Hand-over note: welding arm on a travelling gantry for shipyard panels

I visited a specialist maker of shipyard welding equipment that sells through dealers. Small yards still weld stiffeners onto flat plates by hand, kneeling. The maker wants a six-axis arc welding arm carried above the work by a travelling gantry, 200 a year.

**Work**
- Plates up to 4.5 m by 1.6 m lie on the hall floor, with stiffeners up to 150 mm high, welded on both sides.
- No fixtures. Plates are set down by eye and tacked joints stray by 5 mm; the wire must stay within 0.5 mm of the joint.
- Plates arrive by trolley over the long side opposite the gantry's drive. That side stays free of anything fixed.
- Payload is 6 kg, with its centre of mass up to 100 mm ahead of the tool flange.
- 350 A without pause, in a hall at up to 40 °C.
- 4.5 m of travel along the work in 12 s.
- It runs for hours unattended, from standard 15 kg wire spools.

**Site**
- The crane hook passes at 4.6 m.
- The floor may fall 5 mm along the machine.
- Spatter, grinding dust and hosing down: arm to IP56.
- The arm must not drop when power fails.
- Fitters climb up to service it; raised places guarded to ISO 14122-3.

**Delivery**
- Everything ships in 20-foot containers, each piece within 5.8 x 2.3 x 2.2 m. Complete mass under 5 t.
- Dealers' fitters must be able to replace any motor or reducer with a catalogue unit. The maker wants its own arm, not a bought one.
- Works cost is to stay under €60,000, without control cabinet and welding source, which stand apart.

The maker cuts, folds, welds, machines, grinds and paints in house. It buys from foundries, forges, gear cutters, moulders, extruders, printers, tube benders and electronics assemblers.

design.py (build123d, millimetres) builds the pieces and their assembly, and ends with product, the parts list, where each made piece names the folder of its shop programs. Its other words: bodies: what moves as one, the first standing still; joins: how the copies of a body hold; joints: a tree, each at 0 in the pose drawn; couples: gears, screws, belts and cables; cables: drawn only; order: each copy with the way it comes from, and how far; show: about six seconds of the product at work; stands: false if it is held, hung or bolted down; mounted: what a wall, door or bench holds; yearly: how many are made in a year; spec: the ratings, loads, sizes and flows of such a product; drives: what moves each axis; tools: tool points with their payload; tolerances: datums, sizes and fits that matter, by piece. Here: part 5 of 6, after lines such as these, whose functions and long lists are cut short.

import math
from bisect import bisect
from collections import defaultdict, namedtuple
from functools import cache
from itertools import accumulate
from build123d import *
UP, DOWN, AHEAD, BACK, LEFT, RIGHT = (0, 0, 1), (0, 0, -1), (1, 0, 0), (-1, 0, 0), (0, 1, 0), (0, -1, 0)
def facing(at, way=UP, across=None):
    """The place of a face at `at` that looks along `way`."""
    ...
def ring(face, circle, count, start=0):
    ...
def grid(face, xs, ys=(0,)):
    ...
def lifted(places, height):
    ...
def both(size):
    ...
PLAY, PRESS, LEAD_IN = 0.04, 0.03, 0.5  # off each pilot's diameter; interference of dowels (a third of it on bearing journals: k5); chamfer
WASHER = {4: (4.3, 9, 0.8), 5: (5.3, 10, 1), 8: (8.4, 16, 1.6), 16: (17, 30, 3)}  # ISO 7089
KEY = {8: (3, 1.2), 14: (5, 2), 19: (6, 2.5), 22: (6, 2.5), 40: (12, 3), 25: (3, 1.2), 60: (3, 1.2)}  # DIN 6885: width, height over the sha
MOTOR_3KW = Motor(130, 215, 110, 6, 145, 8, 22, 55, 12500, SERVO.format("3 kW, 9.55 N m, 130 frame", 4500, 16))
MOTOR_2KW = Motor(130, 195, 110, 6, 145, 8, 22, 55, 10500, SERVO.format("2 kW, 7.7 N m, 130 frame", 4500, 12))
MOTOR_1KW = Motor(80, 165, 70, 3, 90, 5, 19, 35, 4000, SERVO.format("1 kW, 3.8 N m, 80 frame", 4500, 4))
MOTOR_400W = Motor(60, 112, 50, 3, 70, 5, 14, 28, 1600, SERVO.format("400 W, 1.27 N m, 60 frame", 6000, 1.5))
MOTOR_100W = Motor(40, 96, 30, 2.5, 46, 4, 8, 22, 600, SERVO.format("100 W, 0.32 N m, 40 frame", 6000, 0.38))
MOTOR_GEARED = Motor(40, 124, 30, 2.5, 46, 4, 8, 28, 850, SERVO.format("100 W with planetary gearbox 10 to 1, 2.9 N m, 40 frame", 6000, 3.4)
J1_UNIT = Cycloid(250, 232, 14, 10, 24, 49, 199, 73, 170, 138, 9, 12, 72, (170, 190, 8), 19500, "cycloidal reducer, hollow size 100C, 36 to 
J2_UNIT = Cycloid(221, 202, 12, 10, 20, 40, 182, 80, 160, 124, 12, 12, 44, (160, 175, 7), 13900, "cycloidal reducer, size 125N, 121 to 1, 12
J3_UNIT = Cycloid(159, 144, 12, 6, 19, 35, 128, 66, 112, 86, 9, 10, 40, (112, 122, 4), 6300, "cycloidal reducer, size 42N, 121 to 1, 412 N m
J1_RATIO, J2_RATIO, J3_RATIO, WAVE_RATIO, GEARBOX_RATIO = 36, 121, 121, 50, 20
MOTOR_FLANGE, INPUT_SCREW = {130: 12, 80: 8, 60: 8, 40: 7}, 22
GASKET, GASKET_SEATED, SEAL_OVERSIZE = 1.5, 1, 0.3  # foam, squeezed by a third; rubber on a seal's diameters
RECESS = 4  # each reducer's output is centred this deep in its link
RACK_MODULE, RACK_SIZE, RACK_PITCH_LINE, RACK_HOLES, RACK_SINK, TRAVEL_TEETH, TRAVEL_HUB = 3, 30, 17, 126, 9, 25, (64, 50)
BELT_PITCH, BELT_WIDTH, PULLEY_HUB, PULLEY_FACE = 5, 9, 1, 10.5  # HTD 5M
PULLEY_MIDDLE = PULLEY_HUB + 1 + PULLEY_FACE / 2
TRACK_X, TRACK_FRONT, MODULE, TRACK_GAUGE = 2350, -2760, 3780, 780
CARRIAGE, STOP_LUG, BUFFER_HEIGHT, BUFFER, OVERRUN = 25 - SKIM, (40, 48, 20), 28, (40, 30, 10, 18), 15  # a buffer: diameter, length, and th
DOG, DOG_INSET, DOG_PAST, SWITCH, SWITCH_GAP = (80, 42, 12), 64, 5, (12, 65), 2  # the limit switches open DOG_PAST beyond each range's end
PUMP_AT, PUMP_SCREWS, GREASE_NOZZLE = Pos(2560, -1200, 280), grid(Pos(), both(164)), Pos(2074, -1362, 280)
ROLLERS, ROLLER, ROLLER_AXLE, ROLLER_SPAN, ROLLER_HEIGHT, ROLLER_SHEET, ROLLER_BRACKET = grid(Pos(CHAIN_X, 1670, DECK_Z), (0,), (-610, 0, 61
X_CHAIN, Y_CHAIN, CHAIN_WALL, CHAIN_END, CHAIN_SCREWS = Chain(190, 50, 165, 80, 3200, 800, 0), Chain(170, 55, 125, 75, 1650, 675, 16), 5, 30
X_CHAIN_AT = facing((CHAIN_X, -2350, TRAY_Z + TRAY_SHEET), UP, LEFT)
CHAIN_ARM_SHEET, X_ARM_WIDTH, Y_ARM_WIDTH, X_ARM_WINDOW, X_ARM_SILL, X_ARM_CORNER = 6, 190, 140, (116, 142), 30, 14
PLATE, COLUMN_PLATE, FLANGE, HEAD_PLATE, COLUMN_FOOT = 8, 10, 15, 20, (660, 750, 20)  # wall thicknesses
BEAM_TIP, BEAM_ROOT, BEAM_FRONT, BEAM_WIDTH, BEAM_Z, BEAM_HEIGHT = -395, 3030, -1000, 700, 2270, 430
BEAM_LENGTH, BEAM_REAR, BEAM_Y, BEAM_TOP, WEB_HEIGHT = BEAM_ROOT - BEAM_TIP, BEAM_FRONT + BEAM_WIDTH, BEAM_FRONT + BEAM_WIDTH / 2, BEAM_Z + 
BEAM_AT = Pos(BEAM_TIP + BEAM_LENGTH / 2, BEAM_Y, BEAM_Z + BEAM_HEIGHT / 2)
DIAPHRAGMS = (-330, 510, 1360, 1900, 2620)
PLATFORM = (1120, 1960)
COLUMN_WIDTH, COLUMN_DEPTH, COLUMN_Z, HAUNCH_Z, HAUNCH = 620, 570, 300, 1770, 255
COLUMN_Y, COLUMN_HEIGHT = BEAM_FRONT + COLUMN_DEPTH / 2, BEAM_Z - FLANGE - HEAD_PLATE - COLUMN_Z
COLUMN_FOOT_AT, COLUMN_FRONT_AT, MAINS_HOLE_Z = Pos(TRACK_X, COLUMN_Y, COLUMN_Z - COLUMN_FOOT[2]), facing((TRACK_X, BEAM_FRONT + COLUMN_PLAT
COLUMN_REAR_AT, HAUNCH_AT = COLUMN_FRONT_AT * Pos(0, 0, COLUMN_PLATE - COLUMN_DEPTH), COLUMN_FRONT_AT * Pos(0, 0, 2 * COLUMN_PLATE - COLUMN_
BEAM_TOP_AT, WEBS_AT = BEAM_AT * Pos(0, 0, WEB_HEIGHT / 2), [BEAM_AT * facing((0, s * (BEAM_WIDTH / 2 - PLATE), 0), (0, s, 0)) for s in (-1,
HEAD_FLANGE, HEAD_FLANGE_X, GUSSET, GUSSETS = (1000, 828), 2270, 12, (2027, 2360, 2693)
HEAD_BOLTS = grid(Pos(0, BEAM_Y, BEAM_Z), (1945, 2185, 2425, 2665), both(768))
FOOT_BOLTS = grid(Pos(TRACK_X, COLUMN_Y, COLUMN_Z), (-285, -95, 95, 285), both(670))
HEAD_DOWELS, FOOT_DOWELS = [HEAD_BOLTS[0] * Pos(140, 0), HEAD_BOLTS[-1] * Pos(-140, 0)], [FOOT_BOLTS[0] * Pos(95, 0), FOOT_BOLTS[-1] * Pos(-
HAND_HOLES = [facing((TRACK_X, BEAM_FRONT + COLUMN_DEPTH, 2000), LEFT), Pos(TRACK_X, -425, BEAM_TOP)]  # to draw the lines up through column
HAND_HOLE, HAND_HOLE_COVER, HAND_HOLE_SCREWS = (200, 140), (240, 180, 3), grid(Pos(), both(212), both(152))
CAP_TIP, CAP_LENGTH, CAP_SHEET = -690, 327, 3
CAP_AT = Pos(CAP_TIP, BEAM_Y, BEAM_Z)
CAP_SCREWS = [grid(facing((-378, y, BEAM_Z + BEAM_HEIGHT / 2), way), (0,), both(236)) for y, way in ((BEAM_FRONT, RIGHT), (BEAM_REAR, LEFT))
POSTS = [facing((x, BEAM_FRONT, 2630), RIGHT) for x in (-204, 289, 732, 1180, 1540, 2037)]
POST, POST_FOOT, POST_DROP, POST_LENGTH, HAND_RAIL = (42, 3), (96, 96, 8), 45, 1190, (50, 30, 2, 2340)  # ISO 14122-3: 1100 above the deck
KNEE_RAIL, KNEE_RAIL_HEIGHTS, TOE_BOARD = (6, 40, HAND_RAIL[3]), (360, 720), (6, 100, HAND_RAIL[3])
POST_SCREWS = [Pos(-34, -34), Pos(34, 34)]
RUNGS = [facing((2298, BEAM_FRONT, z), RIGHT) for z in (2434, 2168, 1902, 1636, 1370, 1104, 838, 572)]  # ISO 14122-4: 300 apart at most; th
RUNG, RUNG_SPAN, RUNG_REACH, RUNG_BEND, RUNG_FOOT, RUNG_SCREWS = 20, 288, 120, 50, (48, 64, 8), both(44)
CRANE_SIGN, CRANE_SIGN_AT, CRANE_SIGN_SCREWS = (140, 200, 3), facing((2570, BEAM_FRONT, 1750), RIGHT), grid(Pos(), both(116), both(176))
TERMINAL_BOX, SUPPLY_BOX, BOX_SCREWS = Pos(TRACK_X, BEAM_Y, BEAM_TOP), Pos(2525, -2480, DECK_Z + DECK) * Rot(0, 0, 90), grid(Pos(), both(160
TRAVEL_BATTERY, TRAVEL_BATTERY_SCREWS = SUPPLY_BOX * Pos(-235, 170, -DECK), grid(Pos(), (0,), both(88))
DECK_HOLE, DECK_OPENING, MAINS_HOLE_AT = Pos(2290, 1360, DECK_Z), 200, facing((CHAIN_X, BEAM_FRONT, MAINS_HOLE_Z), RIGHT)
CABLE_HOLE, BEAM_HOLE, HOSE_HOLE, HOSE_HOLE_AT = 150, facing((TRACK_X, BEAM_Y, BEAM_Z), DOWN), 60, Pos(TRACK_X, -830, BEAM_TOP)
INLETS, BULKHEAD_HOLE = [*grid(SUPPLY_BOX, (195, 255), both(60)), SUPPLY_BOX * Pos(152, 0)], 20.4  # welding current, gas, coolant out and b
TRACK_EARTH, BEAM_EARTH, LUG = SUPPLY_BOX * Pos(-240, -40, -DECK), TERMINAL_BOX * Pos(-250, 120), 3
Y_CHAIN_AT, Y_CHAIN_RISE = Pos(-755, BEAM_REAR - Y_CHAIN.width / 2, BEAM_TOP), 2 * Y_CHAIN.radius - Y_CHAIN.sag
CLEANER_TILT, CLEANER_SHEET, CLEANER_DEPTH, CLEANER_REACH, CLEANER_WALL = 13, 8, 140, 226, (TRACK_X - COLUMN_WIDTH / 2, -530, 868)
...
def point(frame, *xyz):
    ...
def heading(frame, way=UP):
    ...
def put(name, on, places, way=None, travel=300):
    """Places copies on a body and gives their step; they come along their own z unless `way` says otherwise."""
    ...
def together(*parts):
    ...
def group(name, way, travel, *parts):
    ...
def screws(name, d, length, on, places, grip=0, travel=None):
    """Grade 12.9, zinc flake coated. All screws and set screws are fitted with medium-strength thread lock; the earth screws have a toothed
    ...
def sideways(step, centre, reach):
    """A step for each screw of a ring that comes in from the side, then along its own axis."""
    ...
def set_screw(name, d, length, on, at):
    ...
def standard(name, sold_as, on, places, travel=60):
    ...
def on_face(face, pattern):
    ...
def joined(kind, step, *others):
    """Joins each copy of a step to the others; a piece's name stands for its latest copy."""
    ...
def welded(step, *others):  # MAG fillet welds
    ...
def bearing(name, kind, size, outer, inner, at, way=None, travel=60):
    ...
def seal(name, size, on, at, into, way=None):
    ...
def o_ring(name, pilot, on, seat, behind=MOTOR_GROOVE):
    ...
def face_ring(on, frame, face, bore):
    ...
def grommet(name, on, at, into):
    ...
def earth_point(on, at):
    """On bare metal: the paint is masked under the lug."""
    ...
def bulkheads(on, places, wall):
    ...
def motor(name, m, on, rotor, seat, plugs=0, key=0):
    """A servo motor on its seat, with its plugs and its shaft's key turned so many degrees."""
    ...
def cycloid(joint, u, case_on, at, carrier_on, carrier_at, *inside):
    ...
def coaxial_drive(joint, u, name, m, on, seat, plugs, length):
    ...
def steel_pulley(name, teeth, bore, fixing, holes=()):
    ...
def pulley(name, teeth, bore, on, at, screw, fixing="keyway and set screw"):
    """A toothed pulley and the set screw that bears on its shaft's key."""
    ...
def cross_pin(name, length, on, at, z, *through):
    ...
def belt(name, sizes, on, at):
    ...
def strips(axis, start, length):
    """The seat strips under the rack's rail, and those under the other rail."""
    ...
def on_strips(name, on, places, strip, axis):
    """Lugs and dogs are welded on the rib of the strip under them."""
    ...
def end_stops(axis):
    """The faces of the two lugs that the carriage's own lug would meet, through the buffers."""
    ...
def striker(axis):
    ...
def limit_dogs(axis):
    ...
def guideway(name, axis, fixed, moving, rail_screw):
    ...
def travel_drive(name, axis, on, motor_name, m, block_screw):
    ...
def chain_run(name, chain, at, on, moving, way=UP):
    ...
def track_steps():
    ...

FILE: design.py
def column_steps():
    return [*group("column", UP, 500, put("Column foot", "gantry", COLUMN_FOOT_AT), welded(put("Column front", "gantry", COLUMN_FRONT_AT), "Column foot"),
                   welded(put("Column haunch", "gantry", HAUNCH_AT, LEFT, 700), "Column foot", "Column front"),
                   welded(put("Column back", "gantry", facing((TRACK_X + COLUMN_WIDTH / 2 - COLUMN_PLATE, COLUMN_Y, COLUMN_Z + COLUMN_HEIGHT / 2), AHEAD)), "Column foot", "Column front"),
                   welded(put("Column rear", "gantry", COLUMN_REAR_AT, LEFT), "Column foot", "Column haunch", "Column back"),
                   welded(put("Column head", "gantry", Pos(HEAD_FLANGE_X, BEAM_Y, BEAM_Z - FLANGE - HEAD_PLATE)), "Column front", "Column back", "Column rear")),
            standard("Flange washer", "ISO7089 M16", "gantry", FOOT_BOLTS), screws("Column bolt", 16, 45, "gantry", FOOT_BOLTS, WASHER[16][2]),
            joined("press", put("Column dowel", "gantry", lifted(FOOT_DOWELS, -35), travel=50), "Column foot", "Column carriage"), grommet("Column grommet", "gantry", MAINS_HOLE_AT, "Column front"),
            put("Crane sign", "gantry", CRANE_SIGN_AT, travel=40), screws("Cover screw", 6, 10, "gantry", on_face(CRANE_SIGN_AT, CRANE_SIGN_SCREWS), CRANE_SIGN[2]),
            grommet("Cleaner grommet", "gantry", CLEANER_HOLE_AT, "Column rear"), put("Cleaner bracket", "gantry", CLEANER_BRACKET_AT, BACK), screws("Cleaner screw", 8, 20, "gantry", CLEANER_WALL_SCREWS, CLEANER_SHEET),
            together(*[put(name, "gantry", CLEANER_AT, travel=60) for name in ("Cleaner frame", "Cleaner valve box", "Cleaner reamer")]),
            screws("Cleaner screw", 8, 20, "gantry", on_face(CLEANER_AT, CLEANER_SCREWS), CLEANER_SHEET),
            put("Wire cutter", "gantry", CLEANER_AT, heading(CLEANER_AT, BACK)), screws("Cutter screw", 6, 30, "gantry", on_face(CLEANER_AT, CUTTER_SCREWS)),
            put("Cutter blades", "gantry", CLEANER_AT), screws("Blade screw", 6, 20, "gantry", on_face(CLEANER_AT, BLADE_SCREWS), BLADE_PLATE)]

def beam_steps():
    deck, middle = Pos(BEAM_ROOT + PLATFORM[0] / 2, BEAM_Y, BEAM_Z), BEAM_HEIGHT / 2
    weldment = [put("Beam bottom", "gantry", BEAM_AT * Pos(0, 0, -middle)), welded(put("Beam seat", "gantry", Pos(HEAD_FLANGE_X, BEAM_Y, BEAM_Z - FLANGE), DOWN), "Beam bottom"),
                welded(put("Front web", "gantry", WEBS_AT[0]), "Beam bottom"),
                welded(put("Diaphragm", "gantry", [facing((x, BEAM_Y, BEAM_Z + middle), AHEAD) for x in DIAPHRAGMS], UP, 500), "Beam bottom", "Front web"),
                welded(put("Rear web", "gantry", WEBS_AT[1]), "Beam bottom", *[f"Diaphragm-{k + 1}" for k in range(len(DIAPHRAGMS))]),
                welded(put("Platform deck", "gantry", deck, AHEAD), "Beam bottom"),
                welded(put("Platform side", "gantry", deck * facing((-PLATFORM[0] / 2, 0, middle), AHEAD), UP, 500), "Platform deck", "Front web", "Rear web"),
                welded(put("Platform end", "gantry", [deck * facing((0, y - PLATE / 2, middle), LEFT) for span in (PLATFORM[1], BEAM_WIDTH) for y in both(span - PLATE)], UP, 500), "Platform deck", "Platform side"),
                welded(put("Platform side", "gantry", deck * facing((PLATFORM[0] / 2 - PLATE, 0, middle), AHEAD)), "Platform deck", *[f"Platform end-{k + 1}" for k in range(4)]),
                welded(put("Beam top", "gantry", BEAM_TOP_AT), "Front web", "Rear web"),
                welded(put("Platform deck", "gantry", deck * Pos(0, 0, BEAM_HEIGHT - PLATE)), "Beam top", "Platform side-1", "Platform side-2", "Platform end-1", "Platform end-2"),
                welded(put("Gusset", "gantry", [facing((x + GUSSET / 2, BEAM_FRONT, BEAM_Z), BACK, RIGHT) for x in GUSSETS], RIGHT), "Front web", "Beam seat"),
                *[welded(put("Beam strip", "gantry", at), "Rear web") for places in strips(Y_AXIS, *Y_AXIS.rail) for at in places], *on_strips("Stop lug", "gantry", lifted(end_stops(Y_AXIS), -STOP_LUG[2]), "Beam strip", Y_AXIS),
                *on_strips("Limit dog", "gantry", limit_dogs(Y_AXIS), "Beam strip", Y_AXIS), grommet("Beam grommet", "gantry", BEAM_HOLE, "Beam bottom"), grommet("Hose grommet", "gantry", HOSE_HOLE_AT, "Beam top")]
    order = [*group("beam", UP, 300, *weldment), standard("Flange washer", "ISO7089 M16", "gantry", HEAD_BOLTS), standard("Beam bolt", "ISO4017 M16x50", "gantry", lifted(HEAD_BOLTS, WASHER[16][2])),
             joined("press", put("Column dowel", "gantry", lifted(HEAD_DOWELS, -35), travel=50), "Beam seat", "Column head"),
             *[step for at in HAND_HOLES for step in (put("Hand hole cover", "gantry", at, travel=40), screws("Cover screw", 6, 10, "gantry", on_face(at, HAND_HOLE_SCREWS), HAND_HOLE_COVER[2]))],
             *group("end cap", BACK, 300, put("End cap", "gantry", CAP_AT), *[welded(put("End cap lid", "gantry", CAP_AT * Pos(0, 0, z), way), "End cap") for z, way in ((0, DOWN), (BEAM_HEIGHT - CAP_SHEET, UP))]),
             *[screws("Cover screw", 6, 10, "gantry", side, CAP_SHEET) for side in CAP_SCREWS]]
    for k, at in enumerate(RUNGS):
        feet = put("Rung foot", "gantry", grid(at, both(RUNG_SPAN)))
        order += group(f"rung {k + 1}", RIGHT, 40, feet, welded(put("Rung", "gantry", at * Pos(0, 0, RUNG_FOOT[2])), *feet["put"]))
    posts, feet = [at * facing((0, -POST_DROP, POST_FOOT[2] + POST[0] / 2), LEFT) for at in POSTS], put("Post foot", "gantry", POSTS)
    top = (posts[0].position + posts[-1].position) / 2 + Vector(-HAND_RAIL[3] / 2, 0, POST_LENGTH + HAND_RAIL[1] / 2)
    uprights = [f"Railing post-{k + 1}" for k in range(len(POSTS))]
    return [*order, screws("Rung screw", 6, 16, "gantry", rung_screws(RUNGS), RUNG_FOOT[2]),
            *group("railing", RIGHT, 300, feet, *[welded(put("Railing post", "gantry", at, RIGHT), foot) for at, foot in zip(posts, feet["put"])],
                   welded(put("Hand rail", "gantry", facing(top, AHEAD), UP), *uprights),
                   welded(put("Knee rail", "gantry", [facing((top.X, BEAM_FRONT - POST_FOOT[2] + KNEE_RAIL[0] / 2, BEAM_TOP + z), AHEAD) for z in KNEE_RAIL_HEIGHTS], LEFT), *uprights),
                   welded(put("Toe board", "gantry", facing((top.X, BEAM_FRONT - POST_FOOT[2] + TOE_BOARD[0] / 2, BEAM_TOP + TOE_BOARD[1] / 2), AHEAD), LEFT), *uprights)),
            *[joined("press", put("Post plug", "gantry", at * FLIP, travel=20), f"Railing post-{k + 1}") for k, at in enumerate(posts)],
            *[joined("press", put("Hand rail plug", "gantry", facing(top + (x, 0, 0), way), travel=20), "Hand rail") for x, way in ((0, BACK), (HAND_RAIL[3], AHEAD))],
            screws("Post screw", 8, 16, "gantry", [post * at for post in POSTS for at in POST_SCREWS], POST_FOOT[2]),
            put("Terminal box", "gantry", TERMINAL_BOX), screws("Box screw", 5, 8, "gantry", on_face(TERMINAL_BOX, BOX_SCREWS), BOX_WALL), *earth_point("gantry", BEAM_EARTH)]


def carriage_steps():
    return [*guideway("Y", Y_AXIS, "gantry", "carriage", 30), *[put("Buffer", "gantry", at * Pos(0, BUFFER_HEIGHT - STOP_LUG[1] / 2), travel=25) for at in end_stops(Y_AXIS)],
            *chain_run("Beam chain", Y_CHAIN, Y_CHAIN_AT, "gantry", False),
            *group("cross carriage", LEFT, 300, put("Cross carriage", "carriage", carriage_place(Y_AXIS)), welded(put("Stop lug", "carriage", striker(Y_AXIS), RIGHT), "Cross carriage"),
                   welded(put("Robot shelf", "carriage", Pos(0, 0, BEAM_Z), LEFT), "Cross carriage"),
                   welded(put("Shelf rib", "carriage", [facing((x - SHELF_RIB[2] / 2, Y_CARRIAGE_FACE, BEAM_Z + CARRIAGE), AHEAD) for x in both(SHELF_RIB_SPAN)], UP, 500), "Cross carriage", "Robot shelf")),
            *travel_drive("Y", Y_AXIS, "carriage", "Motor 2 kW", MOTOR_2KW, 35), put("Beam chain arm", "carriage", Y_ARM_AT, UP), screws("Chain arm screw, thread lock", 8, 20, "carriage", Y_ARM_SCREWS, CHAIN_ARM_SHEET),
            *chain_run("Beam chain loop", Y_CHAIN, Y_CHAIN_AT, "carriage", True),
            *group("camera boom", DOWN, 500, put("Boom foot", "carriage", BOOM_FOOT_AT), welded(put("Boom post", "carriage", BOOM_AT * facing((0, BOOM / 2, BOOM / 2), LEFT), LEFT), "Boom foot"),
                   welded(put("Camera boom", "carriage", BOOM_AT, DOWN), "Boom post"), welded(put("Boom end", "carriage", BOOM_AT * Pos(0, 0, BOOM_LENGTH)), "Camera boom"),
                   welded(put("Boom nose", "carriage", BOOM_NOSE_AT), "Boom end"),
                   welded(put("Boom gusset", "carriage", BOOM_AT * facing((BOOM_GUSSET[1] / 2, BOOM / 2, BOOM), BACK, UP), RIGHT, 150), "Boom post", "Camera boom")),
            screws("Boom screw", 10, 30, "carriage", on_face(BOOM_FOOT_AT, BOOM_SCREWS), BOOM_FOOT[2]),
            *group("camera frame", DOWN, 300, put("Camera cradle", "carriage", CAMERA_AT), welded(put("Camera frame", "carriage", FRAME_AT, UP), "Camera cradle"),
                   welded(put("Camera cheek", "carriage", [CAMERA_AT * facing((x - FRAME_SHEET / 2, -FRAME_FRONT, 0), AHEAD) for x in both(FRAME_CHEEKS)], UP), "Camera cradle", "Camera frame"),
                   welded(put("Camera hanger", "carriage", CAMERA_AT), "Camera frame", "Camera cheek-1", "Camera cheek-2")),
            screws("Camera screw", 6, 12, "carriage", FRAME_TOP_SCREWS, FRAME_SHEET),
            put("Camera", "carriage", CAMERA_AT, DOWN), screws("Camera body screw", 6, 16, "carriage", FRAME_FOOT_SCREWS, FRAME_SHEET)]


# ---- The arm, from the base out
def base_steps():
    panel, hatch, up, down = BASE_AT * PLATE_AT, BASE_AT * PLATE_AT * HATCH_AT, heading(BASE_AT), heading(BASE_AT, DOWN)
    case, seat, under = TURRET_AT * J1_CASE, TURRET_AT * J1_MOTOR, BASE_AT * J1_UNDER
    pinion, board = seat * Rot(0, 0, 180 / J1_PINION) * Pos(0, 0, J1_WHEEL_Z - 2 - TURRET_FLOOR), hatch * BOARD_AT
    reducer = cycloid("J1", J1_UNIT, "turret", TURRET_AT * J1_AT, "carriage", BASE_AT * J1_AT, put("J1 centre tube", "J1 input", TURRET_AT))
    gearing = group("J1 gearing", down, 200, *reducer, put("J1 centre gear", "J1 input", TURRET_AT * Pos(0, 0, J1_WHEEL_Z)),
                    screws("Centre gear screw", 6, 20, "J1 input", on_face(TURRET_AT, WHEEL_SCREWS), J1_WHEEL_Z + J1_WHEEL_WIDTH - 7),
                    bearing("J1 input bearing", "ball bearing 6814,", J1_BEARING, "turret", "J1 input", case * Pos(0, 0, -J1_BEARING_DEPTH) * FLIP))
    return [put("Base", "carriage", BASE_AT), *earth_point("carriage", BASE_AT * BASE_EARTH), face_ring("carriage", BASE_AT, *BASE_RINGS[0]),
            put("Rating plate", "carriage", BASE_AT * RATING_PLATE_AT), screws("Rating plate screw", 3, 6, "carriage", on_face(BASE_AT * RATING_PLATE_AT, RATING_PLATE_SCREWS), RATING_PLATE[2]),
            *group("turret", up, 200, put("Turret", "turret", TURRET_AT), seal("J1 seal", J1_SEAL, "turret", case * Pos(0, 0, -78), "Turret"), *gearing,
                   screws("J1 case screw", 10, 40, "turret", ring(case, J1_UNIT.circle, J1_UNIT.count), J1_UNIT.seat - J1_UNIT.flange)),
            screws("J1 output screw", 12, 40, "carriage", ring(under, J1_UNIT.out_circle, J1_UNIT.out_count), 0, 160),
            face_ring("carriage", BASE_AT, *BASE_RINGS[1]), put("J1 sleeve", "carriage", under), screws("Sleeve screw", 5, 16, "carriage", on_face(under, SLEEVE_SCREWS), SLEEVE_FLANGE[1], 130),
            *group("J1 drive", up, 400, motor("Motor 2 kW", MOTOR_2KW, "turret", "J1 rotor", seat, 90, 180 / J1_PINION), o_ring("Motor O-ring", MOTOR_2KW.pilot, "turret", seat),
                   put("J1 pinion", "J1 rotor", pinion, down, 80),
                   set_screw("Key set screw", 6, 6, "J1 rotor", pinion * facing((MOTOR_2KW.shaft / 2 + KEY[MOTOR_2KW.shaft][1] + 6, 0, J1_PINION_LENGTH - 10), AHEAD))),
            screws("J1 motor screw", 8, 25, "turret", ring(seat, MOTOR_2KW.circle, 4, 45), MOTOR_FLANGE[130], 260),
            put("Stop pin", "turret", TURRET_AT * J1_STOP_AT, travel=40),
            {"put": put("Harness clamp", "turret", TURRET_AT * WELL_CLAMP)["put"], "path": [[80 * v for v in up], [250 * v for v in heading(TURRET_AT, RIGHT)]]},
            screws("Clamp screw", 5, 12, "turret", on_face(TURRET_AT * WELL_CLAMP, WELL_CLAMP_SCREWS), 4),
            *[put("Grease plug", "turret", TURRET_AT * at, travel=40) for at in TURRET_PLUGS],
            *group("connector panel", heading(panel), 100, put("Connector plate", "carriage", panel), *[put(name, "carriage", panel * at) for name, at in zip(("Power socket", "Signal socket"), lifted(SOCKETS, PANEL[2]))],
                   screws("Socket screw", 4, 8, "carriage", [panel * at * screw for at in SOCKETS for screw in SOCKET_SCREWS], PANEL[2] + 4),
                   *bulkheads("carriage", on_face(panel, lifted(BULKHEADS, PANEL[2])), PANEL[2]),
                   put("Panel gasket", "carriage", panel * FLIP, travel=60), standard("Gasket washer", "ISO7089 M5", "carriage", on_face(panel * FLIP, PANEL_SCREWS))),
            screws("Panel screw, thread lock", 5, 12, "carriage", on_face(panel, PANEL_SCREWS[:2] + PANEL_SCREWS[4:]), PANEL[2]),
            *group("battery hatch", heading(hatch), 60, put("Battery hatch", "carriage", hatch), put("Hatch gasket", "carriage", hatch * FLIP, travel=60),
                   standard("Gasket washer", "ISO7089 M5", "carriage", on_face(hatch * FLIP, HATCH_SCREWS)), put("Standoff", "carriage", on_face(board, BOARD_SCREWS)),
                   put("Battery board", "carriage", board * Pos(0, 0, STANDOFF)), screws("Board screw", 3, 6, "carriage", on_face(board, BOARD_SCREWS), STANDOFF + BOARD[2])),
            screws("Hatch screw", 5, 20, "carriage", on_face(hatch, HATCH_SCREWS), HATCH[2])]


def hub_steps(joint, hub, cap, length):
    back = ARM_AT * facing((0, hub.back, hub.z), RIGHT)
    return [screws(joint + " output screw", hub.unit.out_screw, length, "upper arm", ring(ARM_AT * facing((0, hub.face - RECESS, hub.z), RIGHT), hub.unit.out_circle, hub.unit.out_count), hub.wall, 140),
            put("Grease plug", "upper arm", ARM_AT * HUB_PLUGS[HUBS.index(hub)]), face_ring("upper arm", ARM_AT, *CAP_RINGS[HUBS.index(hub)]),
            put(cap, "upper arm", back), screws("Hub cap screw", 4, 10, "upper arm", on_face(back, hub_cap_screws(hub)), HUB_CAP)]


def shoulder_steps():
    case, reducer = TURRET_AT * J2_CASE, cycloid("J2", J2_UNIT, "turret", TURRET_AT * J2_AT, "upper arm", ARM_AT * facing((0, SHOULDER_FACE - RECESS, 0), RIGHT))
    return [*group("J2 gearing", heading(case), 300, *reducer), screws("J2 case screw", 10, 35, "turret", ring(case, J2_UNIT.circle, J2_UNIT.count), J2_UNIT.seat - J2_UNIT.flange),
            put("J2 dust cover", "turret", case), screws("Dust cover screw", 4, 16, "turret", on_face(case, DUST_SCREWS), 8),
            *coaxial_drive("J2", J2_UNIT, "Motor 3 kW", MOTOR_3KW, "turret", TURRET_AT * J2_MOTOR, 180, 25),
            *group("upper arm", heading(ARM_AT, RIGHT), 300, put("Upper arm", "upper arm", ARM_AT), *[face_ring("upper arm", ARM_AT, *seat) for seat in HUB_RINGS]),
            *hub_steps("J2", HUBS[0], "Shoulder cap", 40), *[put(name, "upper arm", ARM_AT * at, travel=40) for name, at in zip(("J2 stop pin", "Stop pin"), STOP_PINS)],
            joined("press", put("Core plug", "upper arm", on_face(ARM_AT, CORE_PLUGS), travel=20), "Upper arm"),
            put("Harness guide", "upper arm", on_face(ARM_AT, ARM_CLAMPS)), screws("Guide screw", 5, 16, "upper arm", [ARM_AT * at * screw for at in ARM_CLAMPS for screw in CLAMP_SCREWS], 8)]


def plated_motor(joint, name, m, plate_name, on, seat, plugs, pattern, pulley_name, teeth, lift):
    """A wrist axis's motor with its plate and pulley, and the screws that hold the belt's tension."""
    return [*group(joint + " drive", heading(seat), 200, motor(name, m, on, joint + " rotor", seat * FLIP, -plugs), put(plate_name, on, seat, travel=60),
                   screws(f"Motor plate screw M{m.screw}, thread lock", m.screw, 12, on, ring(seat * FLIP, m.circle, 4, 45), MOTOR_FLANGE[m.frame], m.length + 20),
                   *pulley(pulley_name, teeth, m.shaft, joint + " rotor", seat * Pos(0, 0, lift), 8 if teeth > 20 else 6)),
            standard("Tension washer", "ISO7089 M4", on, on_face(seat, lifted(pattern, MOTOR_PLATE))), screws("Tension screw", 4, 10, on, on_face(seat, pattern), MOTOR_PLATE + WASHER[4][2])]


def elbow_steps():
    case, j4, rear, ahead = ELBOW_AT * J3_CASE, ELBOW_AT * J4_AT, ELBOW_AT * J4_BEARING_AT, heading(ELBOW_AT, AHEAD)
    output, reducer = FOREARM_AT * facing((J4_AT.position.X + J4_OUTPUT[1], 0, 0), AHEAD), cycloid("J3", J3_UNIT, "elbow", ELBOW_AT * J3_AT, "upper arm", ARM_AT * Pos(0, 0, UPPER_ARM) * J3_AT)
    cover = ELBOW_AT * ELBOW_COVER_AT * Pos(0, 0, GASKET_SEATED)
    return [*group("elbow", heading(ELBOW_AT, LEFT), 300, put("Elbow housing", "elbow", ELBOW_AT), *group("J3 gearing", heading(case), 300, *reducer),
                   screws("J3 case screw", 6, 30, "elbow", ring(case, J3_UNIT.circle, J3_UNIT.count), J3_UNIT.seat - J3_UNIT.flange), put("Grease plug", "elbow", ELBOW_AT * ELBOW_PLUG),
                   put("Elbow junction", "elbow", ELBOW_AT * JUNCTION_AT), screws("Junction screw", 4, 12, "elbow", on_face(ELBOW_AT * JUNCTION_AT, JUNCTION_SCREWS), 4)),
            *hub_steps("J3", HUBS[1], "Elbow cap", 35), *[put(name, "elbow", ELBOW_AT * at, travel=60) for name, at in zip(("Wrist power plug", "Wrist signal plug"), ELBOW_LEAD_HOLES)],
            face_ring("elbow", ELBOW_AT, *J3_MOTOR_RING), *coaxial_drive("J3", J3_UNIT, "Motor 1 kW", MOTOR_1KW, "elbow", ELBOW_AT * J3_MOTOR, 90, 16),
            *group("J4 gearing", ahead, 300, together(put("J4 reducer housing", "elbow", j4), put("J4 reducer output", "forearm", output * Pos(0, 0, -J4_OUTPUT[1])), put("J4 wave generator", "J4 input", j4)),
                   put("J4 input tube", "J4 input", rear), screws("Input tube screw", 4, 10, "J4 input", on_face(j4 * facing((0, 0, -J4_INPUT[1]), DOWN), J4_IN_SCREWS), 6, 200)),
            screws("J4 case screw", 5, 20, "elbow", on_face(j4, J4_CASE_SCREWS), J4_FLANGE[1]),
            bearing("J4 input bearing", "sealed ball bearing 6812 C3,", J4_BEARING, "elbow", "J4 input", rear * Pos(0, 0, -J4_BEARING[2])),
            *plated_motor("J4", "Motor 400 W", MOTOR_400W, "J4 motor plate", "elbow", ELBOW_AT * J4_MOTOR, -90, J4_PLATE_SCREWS, "J4 motor pulley", J4_BELT.driver, J4_PULLEY_LIFT),
            {"put": put("J4 key", "J4 input", rear * J4_KEY_AT)["put"], "path": [[4 * v for v in heading(rear, AHEAD)], [60 * v for v in heading(rear)]]},
            *pulley("J4 pulley", J4_BELT.driven, J4_BEARING[0], "J4 input", rear * Pos(0, 0, J4_PULLEY_LIFT), 4, f"keyway, set screw and a hub {J4_PULLEY_LIFT + PULLEY_HUB} long"),
            belt("J4 belt", J4_BELT, "elbow", ELBOW_AT * J4_BELT_AT * Pos(0, 0, J4_PULLEY_LIFT)),
            *group("forearm", ahead, 300, put("Forearm", "forearm", FOREARM_AT),
                   *group("forearm flange", heading(output, DOWN), 60, put("Forearm flange", "forearm", output),
                          joined("glue", put("J4 sleeve", "forearm", FOREARM_AT * J4_SLEEVE_AT, travel=40), "Forearm flange"),  # retaining compound
                          joined("press", put("Forearm dowel", "forearm", on_face(FOREARM_AT * FOREARM_ROOT_AT * FLIP, lifted(FOREARM_DOWELS, -9))), "Forearm flange")),
                   screws("Forearm screw", 6, 20, "forearm", on_face(output * facing((0, 0, 0.5), DOWN), FOREARM_SCREWS), -FOREARM_SINK)),
            screws("J4 output screw", 5, 20, "forearm", on_face(output, J4_OUT_SCREWS), 13.5, 660),  # in through the scoop and down the tube, on a long driver
            bearing("Sleeve bearing", "sealed ball bearing 6907,", SLEEVE_BEARING, "J4 input", "forearm", rear * Pos(0, 0, J4_TUBE_END - SLEEVE_BEARING[2])),
            *group("elbow cover", heading(cover), 100, put("Elbow cover", "elbow", cover), put("Elbow gasket", "elbow", cover * Pos(0, 0, -GASKET), heading(cover, DOWN), 20),
                   grommet("Elbow grommet", "elbow", cover * ELBOW_GROMMET, "Elbow cover")), screws("Elbow cover screw", 4, 16, "elbow", on_face(cover, ELBOW_COVER_SCREWS), 8)]


def mitre(on, at, shaft):
    return [put("Mitre gear", on, at, heading(at, DOWN), 40), cross_pin("Mitre dowel", 20, on, at, MITRE_PIN, "Mitre gear", shaft)]

def wrist_steps():
    centre, flange, side, unit = WRIST_AT * facing((0, 0, 0), AHEAD), TOOL_AT * Pos(0, 0, -WRIST), FOREARM_AT * SIDE, FOREARM_AT * Pos(FOREARM, 0, 0) * J5_AT
    ahead, back, inward = heading(centre), heading(centre, DOWN), heading(side, DOWN)
    turn = 180 / J6_PINION - POSE["J6"] * J6_WHEEL / J6_PINION
    shaft, bush = centre * Pos(-J6_OFFSET, 0) * Rot(0, 0, turn), centre * Pos(-J6_OFFSET, 0, MITRE_BACK)
    apex = WRIST_AT * facing((0, -J6_OFFSET, 0), RIGHT) * Rot(0, 0, 180 / MITRE_TEETH - turn)
    face, case = WRIST_AT * J6_AT, on_face(FOREARM_AT * J5_SEAT, lifted(J5_CASE_SCREWS, J5_UNIT[1] - 4.5))
    small, cross = ("Pinion bearing", "ball bearing 6900,", PINION_BEARING, "wrist", "J6 pinion"), ("Cross bearing", "sealed ball bearing 6800,", CROSS_BEARING, "J5 input", "J6 input")
    wrist = [put("Wrist housing", "wrist", WRIST_AT), put("Bush shim", "wrist", bush * Pos(0, ECCENTRIC, PINION_BUSH[1]), back, 150),
             *group("J6 pinion", back, 150, put("J6 pinion shaft", "J6 pinion", shaft), bearing(*small, shaft * Pos(0, 0, MITRE_BACK + PINION_BUSH[1] - PINION_BEARING[2]), back),
                    put("Pinion bush", "wrist", bush, back), bearing(*small, shaft * Pos(0, 0, MITRE_BACK), back), *mitre("J6 pinion", shaft, "J6 pinion shaft")),
             set_screw("Bush set screw", 4, 6, "wrist", WRIST_AT * BUSH_SCREW * Pos(0, 0, -0.5 - PLAY / 8)),
             joined("press", put("Sealing cap", "wrist", WRIST_AT * PINION_BORE_AT), "Wrist housing"), set_screw("Wrist grease plug", 6, 6, "wrist", WRIST_AT * WRIST_PORT),
             seal("J6 rear seal", J6_REAR_SEAL, "wrist", face * Pos(0, 0, -23), "Wrist housing"),
             *group("J6 output", ahead, 80, put("J6 gear", "flange", flange), bearing("J6 bearing", "crossed roller bearing", J6_BEARING, "wrist", "flange", face * Pos(0, 0, -J6_BEARING[2])),
                    put("Tool flange", "flange", TOOL_AT), screws("Flange screw", 3, 20, "flange", on_face(TOOL_AT, FLANGE_SCREWS), -4)),
             *group("J6 cap", ahead, 60, put("J6 bearing cap", "wrist", face), seal("J6 seal", J6_SEAL, "wrist", face * Pos(0, 0, CAP_RING[1] - 0.5) * FLIP, "J6 bearing cap", ahead)),
             screws("Bearing cap screw", 3, 10, "wrist", on_face(face, CAP_RING_SCREWS), CAP_RING[1] - 4)]
    driven = apex * Pos(0, 0, J6_PULLEY_LIFT - CHANNEL_FLOOR - J6_OFFSET)
    steel_pulley("J6 pulley", J6_BELT.driven, CROSS_BEARING[0], "cross hole")
    gearing = [together(put("J5 reducer housing", "forearm", unit), put("J5 reducer output", "wrist", WRIST_AT * J5_AT), put("J5 wave generator", "J5 input", unit)),
               *pulley("J5 pulley", J5_BELT.driven, J5_SHAFT[0], "J5 input", unit * Pos(0, 0, CHEEK[0] - CHANNEL_FLOOR + J5_PULLEY_LIFT), 6),
               *group("cross shaft", inward, 100, put("Cross shaft", "J6 input", apex), *mitre("J6 input", apex, "Cross shaft"), put("Mitre shim", "J6 input", apex * Pos(0, 0, MITRE_BACK), travel=60),
                      bearing(*cross, unit * Pos(0, 0, J5_SHAFT[1]))),
               bearing(*cross, unit * Pos(0, 0, J5_SHAFT[2] - CROSS_BEARING[2])),
               put("J6 pulley", "J6 input", driven, travel=60), cross_pin("Pulley dowel", 30, "J6 input", driven, PULLEY_MIDDLE, "J6 pulley", "Cross shaft")]
    baffle = {"put": put("Forearm baffle", "forearm", FOREARM_AT * BAFFLE_AT)["put"], "path": [[reach * v for v in heading(FOREARM_AT, way)] for reach, way in ((110, AHEAD), (120, LEFT))],
              "turn": {"at": point(FOREARM_AT * BAFFLE_AT, -12, 0, BAFFLE / 2), "axis": heading(FOREARM_AT), "angle": 90}}  # edgewise through the scoop, then turned across
    order = [joined("glue", baffle, "Forearm"),
             *group("J5 gearing", inward, 150, *gearing), screws("J5 case screw", 3, 20, "forearm", case[:3] + case[5:]), screws("Short J5 case screw", 3, 18, "forearm", case[3:5]),  # the short ones end behind the belts
             *group("wrist", inward, 150, *wrist), screws("J5 output screw", 4, 40, "wrist", on_face(WRIST_AT * facing((0, CHEEK[1], 0), LEFT), J5_SCREWS), -8, 140)]
    for joint, name, m, sizes, seat, lift in (("J5", "Motor 100 W", MOTOR_100W, J5_BELT, J5_MOTOR, J5_PULLEY_LIFT), ("J6", "Geared motor 100 W", MOTOR_GEARED, J6_BELT, J6_MOTOR, J6_PULLEY_LIFT)):
        sunk = within(seat, [SIDE])[0].position.Z
        order += [*plated_motor(joint, name, m, "Wrist motor plate", "forearm", FOREARM_AT * seat, 0, WRIST_PLATE_SCREWS, "Wrist motor pulley", sizes.driver, lift + sunk), belt(joint + " belt", sizes, "forearm", side * Pos(0, 0, lift))]
    return [*order, *[put(name, "forearm", side * Pos(0, 0, CHANNEL_DEPTH)) for name in ("Side gasket", "Side cover")],
            screws("Side cover screw", 3, 16, "forearm", on_face(side, SIDE_COVER_SCREWS), CHANNEL_DEPTH + SIDE_COVER / 2)]


def welding_steps():
    pad, spool, torch = TURRET_AT * SPOOL_PAD, TURRET_AT * SPOOL_AT * Pos(0, 0, BRACKET), TOOL_AT * Pos(0, 0, ADAPTER[1])
    reel, bracket = spool * Pos(0, 0, SPOOL_OFFSET), ELBOW_AT * FEEDER_BRACKET_AT
    bushes = on_face(bracket, lifted(FEEDER_PAD_SCREWS, BRACKET))
    return [*group("spool holder", heading(pad), 150, put("Spool bracket", "turret", pad), together(put("Spool hub", "turret", spool), put("Spool guard", "turret", reel), put("Spool drum", "spool", reel)),
                   *sideways(screws("Guard screw", 4, 10, "turret", on_face(reel, GUARD_SCREWS), 6, 15), reel, 130), screws("Bracket screw", 8, 20, "turret", [spool * at * FLIP for at in SPOOL_SCREWS], BRACKET)),
            screws("Bracket screw", 8, 20, "turret", on_face(pad, SPOOL_PAD_SCREWS), BRACKET),
            together(put("Wire spool", "spool", reel), put("Wire coil", "spool", reel)), put("Spool nut", "spool", reel * Pos(0, 0, SPOOL[1])),
            *group("feeder", heading(ELBOW_AT, BACK), 300, put("Feeder bracket", "elbow", bracket), put("Feeder insulator", "elbow", ELBOW_AT * FEEDER_PAD, heading(bracket, DOWN)),
                   together(put("Feeder motor", "elbow", ELBOW_AT, heading(ELBOW_AT, LEFT)), *[put(name, "elbow", ELBOW_AT) for name in ("Feeder housing", "Feed rolls", "Feeder levers")]),
                   screws("Feeder screw", 6, 16, "elbow", on_face(ELBOW_AT, FEEDER_FOOT_SCREWS), 6, 180), screws("Bracket screw", 8, 20, "elbow", on_face(ELBOW_AT, FEEDER_SCREWS))),
            put("Insulating bush", "elbow", bushes, travel=40), standard("Feeder washer", "ISO7089 M8", "elbow", lifted(bushes, BUSH[2])), screws("Feeder bracket screw", 8, 35, "elbow", bushes, BUSH[2] + WASHER[8][2]),
            put("Lead clip", "forearm", FOREARM_AT * LEAD_CLIP), screws("Clip screw", 5, 10, "forearm", [FOREARM_AT * LEAD_CLIP], 4),
            *group("torch adapter", heading(TOOL_AT), 60, put("Torch adapter", "flange", TOOL_AT),
                   joined("press", put("Tool dowel", "flange", TOOL_AT * TOOL_DOWEL * Pos(0, 0, -7), heading(TOOL_AT, DOWN), 40), "Torch adapter")),
            screws("Adapter screw", 4, 12, "flange", on_face(TOOL_AT, TOOL_SCREWS), ADAPTER[1] - ADAPTER_SINK),
            together(put("Torch mount", "flange", torch, travel=20), put("Torch neck", "flange", torch)), screws("Torch screw", 5, 16, "flange", on_face(torch, TORCH_SCREWS), 6),
            *group("seam sensor", heading(TOOL_AT, AHEAD), 150, put("Seam sensor", "flange", TOOL_AT * SENSOR_AT), put("Sensor bracket", "flange", TOOL_AT * SENSOR_AT),
                   screws("Sensor screw", 5, 12, "flange", on_face(TOOL_AT * SENSOR_AT, SENSOR_SCREWS), SENSOR_SHEET)),
            screws("Sensor screw", 5, 12, "flange", on_face(TOOL_AT, SENSOR_BRACKET_SCREWS), SENSOR_SHEET)]


# Cables and hoses are drawn in before the cover, clamp or motor that shuts their way, and the gear rooms are then filled with grease; the order leaves both out
ORDER = [*track_steps(), *column_steps(), *beam_steps(), *carriage_steps(),
         *[joined("press", put(name, "carriage", BASE_AT * at, DOWN), "Robot shelf") for name, at in zip(("Round pin", "Diamond pin"), BASE_DOWELS)],
         *group("arm", DOWN, 100, *base_steps(), *shoulder_steps(), *elbow_steps(), *wrist_steps()),
         *sideways(screws("Base bolt", 16, 40, "carriage", on_face(BASE_AT, BASE_BOLTS), travel=180), BASE_AT, 60), *welding_steps(), put("Workpiece", "track", WORK_AT, RIGHT, 900)]
JOINS += [["J1 input bearing inner ring-1", "J1 centre tube-1", "press"], ["J4 input bearing inner ring-1", "J4 input tube-1", "press"], ["Sleeve bearing inner ring-1", "J4 sleeve-1", "press"],
          *[[f"Cross bearing inner ring-{k}", "Cross shaft-1", "press"] for k in (1, 2)],
          *[[f"Pinion bearing inner ring-{k}", "J6 pinion shaft-1", "press"] for k in (1, 2)]]


# ======== Motion
def axis_joint(name, on, moves, frame, way):
    return {"name": name, "type": "hinge", "on": on, "moves": moves, "at": point(frame, 0, 0, 0), "axis": heading(frame, way), "range": [limit - POSE[name] for limit in LIMITS[name]]}


def spindle(name, on, copy):
    """A shaft that turns all round, about the z of one of its copies."""
    piece, _, number = copy.rpartition("-")
    at = PLACES[piece][int(number) - 1]
    return {"name": name, "type": "hinge", "on": on, "moves": name, "at": point(at, 0, 0, 0), "axis": heading(at)}


def geared(follows, drive, ratio, *between, **words):
    return {"follows": follows, "drive": drive, "ratio": ratio, "between": list(between), **words}


def belted(joint, motor_pulley):
    return {"follows": joint + " rotor", "drive": joint + " input", "between": [motor_pulley, joint + " pulley-1"], "belt": joint + " belt-1"}


JOINTS = [*[{"name": name, "type": "slide", "on": on, "moves": moves, "at": point(axis.frame, 0, 0, 0), "axis": heading(axis.frame, AHEAD), "range": list(axis.range)} for name, axis, on, moves in (("X", X_AXIS, "track", "gantry"), ("Y", Y_AXIS, "gantry", "carriage"))],
          axis_joint("J1", "carriage", "turret", TURRET_AT * J1_AT, UP), axis_joint("J2", "turret", "upper arm", TURRET_AT * J2_AT, UP), axis_joint("J3", "upper arm", "elbow", ELBOW_AT * J3_AT, UP),
          axis_joint("J4", "elbow", "forearm", ELBOW_AT * J4_AT, UP), axis_joint("J5", "forearm", "wrist", WRIST_AT * J5_AT, UP), axis_joint("J6", "wrist", "flange", WRIST_AT * J6_AT, UP),
          spindle("X pinion", "gantry", "X pinion-1"), spindle("X rotor", "gantry", "Gearbox input-1"), spindle("Y pinion", "carriage", "Y pinion-1"), spindle("Y rotor", "carriage", "Gearbox input-2"),
          spindle("J1 input", "turret", "J1 centre gear-1"), spindle("J1 rotor", "turret", "J1 pinion-1"), spindle("J2 rotor", "turret", "J2 input gear-1"), spindle("J3 rotor", "elbow", "J3 input gear-1"),
          spindle("J4 input", "elbow", "J4 pulley-1"), spindle("J4 rotor", "elbow", "J4 motor pulley-1"), spindle("J5 input", "forearm", "J5 pulley-1"), spindle("J5 rotor", "forearm", "Wrist motor pulley-1"),
          spindle("J6 pinion", "wrist", "Mitre gear-1"), spindle("J6 input", "wrist", "Mitre gear-2"), spindle("J6 rotor", "forearm", "Wrist motor pulley-2"),
          *[spindle(f"roller {k + 1}", "track", f"Chain roller-{k + 1}") for k in range(len(ROLLERS))],
          {**spindle("spool", "turret", "Spool drum-1"), "holds_by": ["Spool hub-1", "Spool drum-1"]}]
# No latch holds these axes: the controller lets them run from end to end once the arm is swung clear of column, track, beam and work
CLEAR_OF = {"Y": {"J1": -130, "J2": -8, "J3": -14}, "J2": {"J1": 90}, "J6": {"J3": -14}}
JOINTS = [{**joint, "after": CLEAR_OF[joint["name"]]} if joint["name"] in CLEAR_OF else joint for joint in JOINTS]
PINION_TURN = 360 / (math.pi * RACK_MODULE * TRAVEL_TEETH)  # degrees a millimetre
COUPLES = [*[c for k, n in ((1, "X"), (2, "Y")) for c in (geared(n + " pinion", n, -PINION_TURN, n + " pinion-1", n + " rack-1"), geared(n + " rotor", n + " pinion", -GEARBOX_RATIO, f"Gearbox input-{k}", f"Gearbox output-{k}", unit=True))],
           geared("J1 input", "J1", -J1_RATIO, "J1 centre tube-1", "J1 reducer carrier-1", unit=True), geared("J1 rotor", "J1 input", -J1_WHEEL / J1_PINION, "J1 pinion-1", "J1 centre gear-1"),
           geared("J2 rotor", "J2", J2_RATIO, "J2 input gear-1", "J2 reducer carrier-1", unit=True), geared("J3 rotor", "J3", -J3_RATIO, "J3 input gear-1", "J3 reducer carrier-1", unit=True),
           geared("J4 input", "J4", WAVE_RATIO, "J4 wave generator-1", "J4 reducer output-1", unit=True), belted("J4", "J4 motor pulley-1"),
           geared("J5 input", "J5", WAVE_RATIO, "J5 wave generator-1", "J5 reducer output-1", unit=True), belted("J5", "Wrist motor pulley-1"),
           geared("J6 pinion", "J6", -J6_WHEEL / J6_PINION, "J6 pinion shaft-1", "J6 gear-1"), geared("J6 input", "J6 pinion", -1, "Mitre gear-2", "Mitre gear-1"), belted("J6", "Wrist motor pulley-2")]
# Ratings are the motor's torque times the ratio and 0.7 to 0.9 for the gearing, or the reducer's own limit if that is less
DRIVES = [{"joint": joint, "by": [f"{name} stator-{k}", f"{name} rotor-{k}"], "rated": rated, "peak": peak, "speed": speed, "brake": True, **({"with": "J5"} if joint == "J6" else {})} for joint, name, k, rated, peak, speed in (
    ("X", "Motor 3 kW", 1, 4500, 11000, 500), ("Y", "Motor 2 kW", 1, 3600, 9000, 150), ("J1", "Motor 2 kW", 2, 740, 2100, 180), ("J2", "Motor 3 kW", 2, 980, 2700, 180),
    ("J3", "Motor 1 kW", 1, 370, 1000, 205), ("J4", "Motor 400 W", 1, 66, 190, 430), ("J5", "Motor 100 W", 1, 17, 39, 430), ("J6", "Geared motor 100 W", 1, 11, 26, 630))]


# ======== Cables
def via(on, frame, *points):
    """Points on a cable's way, each (x, y, z) or (x, y, z, direction)."""
    return [(on, point(frame, *p[:3]), heading(frame, p[3]) if p[3:] else None) for p in points]


def out_of(on, plug):
    return via(on, plug, (0, 0, 0, UP))


def into(on, plug):
    return via(on, plug, (0, 0, 0, DOWN))


def cable(d, finish, *stretches):
    way = [p for stretch in stretches for p in stretch]
    legs = [(Vector(b[1]) - Vector(a[1])).normalized() for a, b in zip(way, way[1:])]
    return {"d": d, "finish": finish, "through": [[on, at, direction or heading(Pos(), tuple(legs[k - 1] + legs[k]))] for k, (on, at, direction) in enumerate(way)]}


def tie(on, at, radius, finish):
    return cable(3, finish, [p for k in range(5) for p in via(on, at * Rot(0, 0, 90 * k), (radius, 0, 0, LEFT))])


def plugs_of(name, m, copy=1):
    return on_face(PLACES[name + " stator"][copy - 1], motor_plugs(m))


def through_chain(chain, at, fixed, moving, side):
    low, r = chain.height / 2, chain.radius
    return [*via(fixed, at, (chain.fixed + 10, side, low, BACK), (0, side, low, BACK)),
            *via(moving, at, *[(-r * math.sin(a), side, low + r - r * math.cos(a), (-math.cos(a), 0, math.sin(a))) for a in (k * math.pi / 4 for k in range(1, 5))],
                 *[(chain.moving + x, side, low + 2 * r - chain.sag, AHEAD) for x in (-chain.link, 10)])]


def abreast(sizes, gap=1):
    """Where lines lie that run side by side."""
    edges = list(accumulate((d + gap for d in sizes), initial=0))
    return [(a + b - edges[-1]) / 2 for a, b in zip(edges, edges[1:])]


def along_track(start, x):
    """Down from the supply deck, under both decks, up through the far one and round the track chain."""
    drop, back, turn = -84, 270, (SUPPLY_BOX.position.X - DECK_HOLE.position.X) / 2
    return [*via("track", start, (0, 0, -GLAND, DOWN), (64, 0, drop, AHEAD)), *via("track", SUPPLY_BOX, (900, x, drop, AHEAD)),
            *via("track", DECK_HOLE, (2 * turn - x, back, drop, LEFT), (turn, back + turn - x, drop, BACK), (x, back, drop, RIGHT), (x, 0, -2, (0, -1, 0.6)), (x, -80, 20, RIGHT)),
            *via("track", ROLLERS[0], (x, 30, 24, RIGHT)),
            *through_chain(X_CHAIN, X_CHAIN_AT, "track", "gantry", -x)]


def up_column(x, u, v):
    return [*via("gantry", MAINS_HOLE_AT, (x, 0, 20, DOWN), (x, 0, -20, DOWN)), *via("gantry", TERMINAL_BOX, (u, v, -1800, UP), (u, v, 20 - BEAM_HEIGHT, UP))]


def to_cleaner(x, k):
    """Up inside the column, out behind its haunch, and down to the torch cleaning station."""
    port = CLEANER_AT * Pos(*CLEANER_PORTS[k][:2], 270)
    return [*via("gantry", MAINS_HOLE_AT, (x, 0, 20, DOWN), (x, 0, -20, DOWN), (x - 100, 200, -250, LEFT), (x - 140, 1250, -330, LEFT)),
            *via("gantry", CLEANER_HOLE_AT * Pos(*CLEANER_WAYS[k][:2]), (0, 0, -30, UP), (0, 0, 6, UP)),
            *via("gantry", Pos(port.position.X, CLEANER_HOLE_AT.position.Y), (10, 50, 2000, DOWN), (-12, -30, 1400, DOWN)), *into("gantry", port)]


def along_beam(y):
    """Round the beam's chain, then over the carriage's top edge."""
    top = Y_CHAIN_RISE + Y_CHAIN.height / 2
    return [*through_chain(Y_CHAIN, Y_CHAIN_AT, "gantry", "carriage", y), *via("carriage", Pos(70 - y, 0, BEAM_TOP), (0, -250, top - 50, (0, 1, -0.4)), (0, -160, top - 90, (0, 1, -0.6)))]


def down_to(fitting, length):
    mouth, wide = BASE_AT * PLATE_AT * fitting * Pos(0, 0, PANEL[2] + length), -0.9 * fitting.position.Y
    return [*via("carriage", mouth, (0, 330, 190 + wide, RIGHT), (0, 130, 170 + wide)), *into("carriage", mouth)]


def side_gland(on, box, gland):
    return via(on, box * BOX_SIDE * Pos(*gland[:2]), (0, 0, BOX[0] / 2 + TERMINALS[0][0], DOWN), (0, 0, -GLAND, DOWN))


def into_lug(on, at):
    return via(on, at, (22, 0, LUG + 2.5, BACK))


def gantry_cables():
    limit, encoder, drive, air, valves, *trunks, pump = abreast([way[2] for way in (*X_GLANDS[2::-1], *CLEANER_WAYS, *TRUNK_GLANDS, *HOSE_WAYS, X_GLANDS[3])])
    across = [*HOSE_WAYS[::-1], *sorted(Y_GLANDS, key=lambda gland: (gland[1], gland[0]))]
    lane, (x_switch, y_switch) = dict(zip(across, abreast([way[2] for way in across], 2))), lifted(PLACES["Limit switch"], SWITCH[1])

    def from_supply(gland, x, *rest, finish=SHEATH):
        start = SUPPLY_BOX * Pos(*gland[:2])
        return cable(gland[2], finish, via("track", start, (0, 0, TERMINALS[2][0], DOWN)), along_track(start, x), *rest)

    def from_beam(gland, *rest, finish=SHEATH):
        return cable(gland[2], finish, side_gland("gantry", TERMINAL_BOX, gland), along_beam(lane[gland]), *rest)

    lines = [*[from_supply(gland, x, up_column(x, *gland[:2]), via("gantry", TERMINAL_BOX, (*gland[:2], TERMINALS[2][0], UP))) for gland, x in zip(TRUNK_GLANDS, trunks)],
             *[from_supply(gland, x, into("gantry", plug)) for gland, x, plug in zip(X_GLANDS, (drive, encoder), plugs_of("Motor 3 kW", MOTOR_3KW))],
             from_supply(X_GLANDS[2], limit, via("gantry", Pos(), (2240, -1200, 470), (2130, -1130, 420)), into("gantry", x_switch)),
             from_supply(X_GLANDS[3], pump, via("gantry", PUMP_AT, (-170, -90, 160), (-62, 0, 90, AHEAD))),
             cable(HOSE, BLUE, along_track(INLETS[4], air), to_cleaner(air, 0)), from_supply(X_GLANDS[4], valves, to_cleaner(valves, 1), finish=BLUE),
             cable(6, "#d8d2c8 plastic", via("gantry", PUMP_AT, (-62, -35, 30, BACK)), via("gantry", GREASE_NOZZLE, (150, 12, 70), (46, 0, 72, BACK), (0, 0, 20, DOWN))),  # grease tube
             *[from_beam(gland, down_to(socket, 14)) for gland, socket in zip(Y_GLANDS, SOCKETS)],
             from_beam(Y_GLANDS[2], via("carriage", Pos(), (0, -50, 2790), (-250, 60, 2600), (-275, 190, 2290, DOWN), (-215, 255, 2125)), into_lug("carriage", BASE_AT * BASE_EARTH), finish=GREEN),
             *[from_beam(gland, into("carriage", plug)) for gland, plug in zip(Y_GLANDS[3:], plugs_of("Motor 2 kW", MOTOR_2KW))],
             from_beam(Y_GLANDS[5], via("carriage", Pos(), (150, -70, 2710, DOWN)), into("carriage", y_switch)),
             from_beam(Y_GLANDS[6], via("carriage", Pos(), (-50, -100, 2800), (-270, -120, 2620), (-300, -130, 2250), (-335, -330, 2156, RIGHT), (-335, -720, 2156, RIGHT), (-312, -800, 2150), (-308, -840, 2090), (-305, -865, 1950), (-300, -885, 1860)),
                       via("carriage", CAMERA_AT, (50, 60, -20, RIGHT))),
             cable(BATTERY_GLAND[2], SHEATH, side_gland("track", SUPPLY_BOX, BATTERY_GLAND), via("track", TRAVEL_BATTERY, (0, -36, 20, LEFT))),
             cable(EARTH, GREEN, side_gland("track", SUPPLY_BOX, TRACK_EARTH_GLAND), into_lug("track", TRACK_EARTH)), cable(EARTH, GREEN, side_gland("gantry", TERMINAL_BOX, BEAM_EARTH_GLAND), into_lug("gantry", BEAM_EARTH))]
    for (u, v, d), inlet, x, fitting in zip(HOSE_WAYS, INLETS, trunks[2:], BULKHEADS):  # welding current, gas and coolant run unbroken from the track to the arm's base
        lines.append(cable(d, BLUE, along_track(inlet, x), up_column(x, u + 28, v - 16), via("gantry", HOSE_HOLE_AT, (u, v, -20, UP), (u, v, 4, UP), (u - 70, v, 70, BACK), (-500, 2 * v + 20, 18, BACK)),
                           along_beam(lane[u, v, d]), down_to(fitting, (WELDING_SOCKET if fitting is WELD_STUD else COUPLING)[1])))
    return lines


def through_j1(start, way, height):
    """From the back of the connector plate, round a free loop under the base's deck, up the J1 sleeve and through a way of its clamp: 800 mm take J1's twist, 210 degrees a metre."""
    (x, y, _), side, r = way, (PLATE_AT * start).position.Y, J1_LOOP
    s = math.copysign(1, side)
    loop = via("carriage", BASE_AT * Pos(x / 2, y / 2, height), (r, 2 * s * r, 0, AHEAD), (2 * r, s * r, 0, (0, -s, 0)))
    return [*via("carriage", BASE_AT * PLATE_AT * start, (0, 0, PANEL[2] - 20, DOWN)), *via("carriage", BASE_AT, (-170, 0.7 * side, height + 14, AHEAD)), *loop,
            *via("carriage", BASE_AT, (x + 88 - height, y, height, BACK), (x, y, 88, UP)), *via("turret", TURRET_AT, (x, y, TURRET_FLOOR + 12, UP))]


def along_arm(k, lift):
    """Over the shoulder, then through way k of both harness guides."""
    x, z, _ = GUIDE_WAYS[k]
    return [*via("turret", TURRET_AT, (x / 2, -100, 345 + lift, RIGHT), (20 + x / 2, -215, 290 + lift), (85 + x / 2, -305, 275 + lift), (125 + x / 2, -335 + lift, 420)),
            *[p for at in ARM_CLAMPS for p in via("upper arm", ARM_AT * at, (x, -10, z, LEFT), (x, 10, z, LEFT))]]


def arm_cables():
    power, signal, hood = *SOCKETS, ELBOW_AT * JUNCTION_AT
    j1, j2 = plugs_of("Motor 2 kW", MOTOR_2KW, 2), plugs_of("Motor 3 kW", MOTOR_3KW, 2)
    harness = [*through_j1(power * Pos(0, 16), J1_WAYS[0], 26), *along_arm(0, 0), *via("upper arm", ARM_AT, (20, -300, 740), (110, -235, 880)),
               *via("elbow", ELBOW_AT, (135, -135, 95), (140, -105, 10)), *via("elbow", hood, (8, 13, 95, RIGHT))]
    leads = [cable(9, SHEATH, through_j1(power * Pos(0, -8), J1_MOTOR_WAYS[0], 50), via("turret", TURRET_AT, (-14, 70, 330), (-62, 135, 348)), into("turret", j1[0])),
             cable(6, SHEATH, through_j1(signal * Pos(0, -20), J1_MOTOR_WAYS[1], 62), via("turret", TURRET_AT, (-22, 60, 390), (-64, 130, 429)), into("turret", j1[1])),
             cable(9, SHEATH, through_j1(power * Pos(0, -22), J1_MOTOR_WAYS[2], 58), via("turret", TURRET_AT, (10, 80, 380)), into("turret", j2[0])),
             cable(6, SHEATH, through_j1(signal * Pos(0, -10), J1_MOTOR_WAYS[3], 54), via("turret", TURRET_AT, (22, 110, 345), (25, 190, 405)), into("turret", j2[1])),
             cable(HARNESS, SHEATH, harness),
             cable(5, SHEATH, out_of("carriage", PLACES["Battery board"][0] * BOARD_PLUG), via("carriage", BASE_AT * PLATE_AT, (-20, 10, -50), (-15, -25, -54), (18, -42, -50, AHEAD)),  # slack, to lift the hatch out
                   via("carriage", BASE_AT * PLATE_AT * signal, (-6, -42, PANEL[2] - 20, UP))),
             cable(8, SHEATH, via("carriage", BASE_AT * PLATE_AT * signal, (0, 38, PANEL[2] - 20, DOWN)), harness[1:])]  # the encoder pairs of J3 to J6, which join the harness inside its sheath
    for k, (d, j3, j4) in enumerate(zip((7, 5), plugs_of("Motor 1 kW", MOTOR_1KW), plugs_of("Motor 400 W", MOTOR_400W))):
        leads += [cable(d, SHEATH, via("elbow", hood, (16 * k, 0, 112, UP)), via("elbow", ELBOW_AT, (55, 60 + 40 * k, -108)), into("elbow", j3)),
                  cable(4, SHEATH, via("elbow", hood, (-6, -3 - 4 * k, -24, DOWN)), via("elbow", ELBOW_AT, (80, 58, 112 - 8 * k), *[(30, 61, 108)] * (1 - k)), into("elbow", j4))]
    for k, plug in enumerate(plugs_of("Motor 100 W", MOTOR_100W) + plugs_of("Geared motor 100 W", MOTOR_GEARED)):
        side, hole = 1 - 2 * (k % 2), ELBOW_LEAD_HOLES[k % 2]
        (y, z), (u, v), end = polar(13.5, -0.35 * (k // 2)), polar(3.5, k * math.pi / 2), within(FOREARM_AT, [plug])[0].position
        leads += [cable(4, SHEATH, via("elbow", hood, (u, 4 + v, -24, DOWN)), via("elbow", ELBOW_AT, *[(85, u, 140 + v)] * (k % 2), (45, hole.position.Y + u, 152 + v)), via("elbow", ELBOW_AT * hole, (u, v, -LEAD_PLUG[1], UP))),
                  cable(4, SHEATH, via("elbow", ELBOW_AT * hole, (u, v, LEAD_PLUG[2], UP)), via("elbow", ELBOW_AT, (-103, 31 * side, 181 + 2 * z / 3)), via("forearm", FOREARM_AT, (-85, side * y, z, AHEAD), (FOREARM_ROOT + 10, side * y, z, AHEAD)),
                        via("forearm", FOREARM_AT, *[(400, end.Y / 2 - 10, -24), (490, end.Y - 6, -12)] if k < 2 else [(370, end.Y, 14)]), into("forearm", plug))]
    return leads
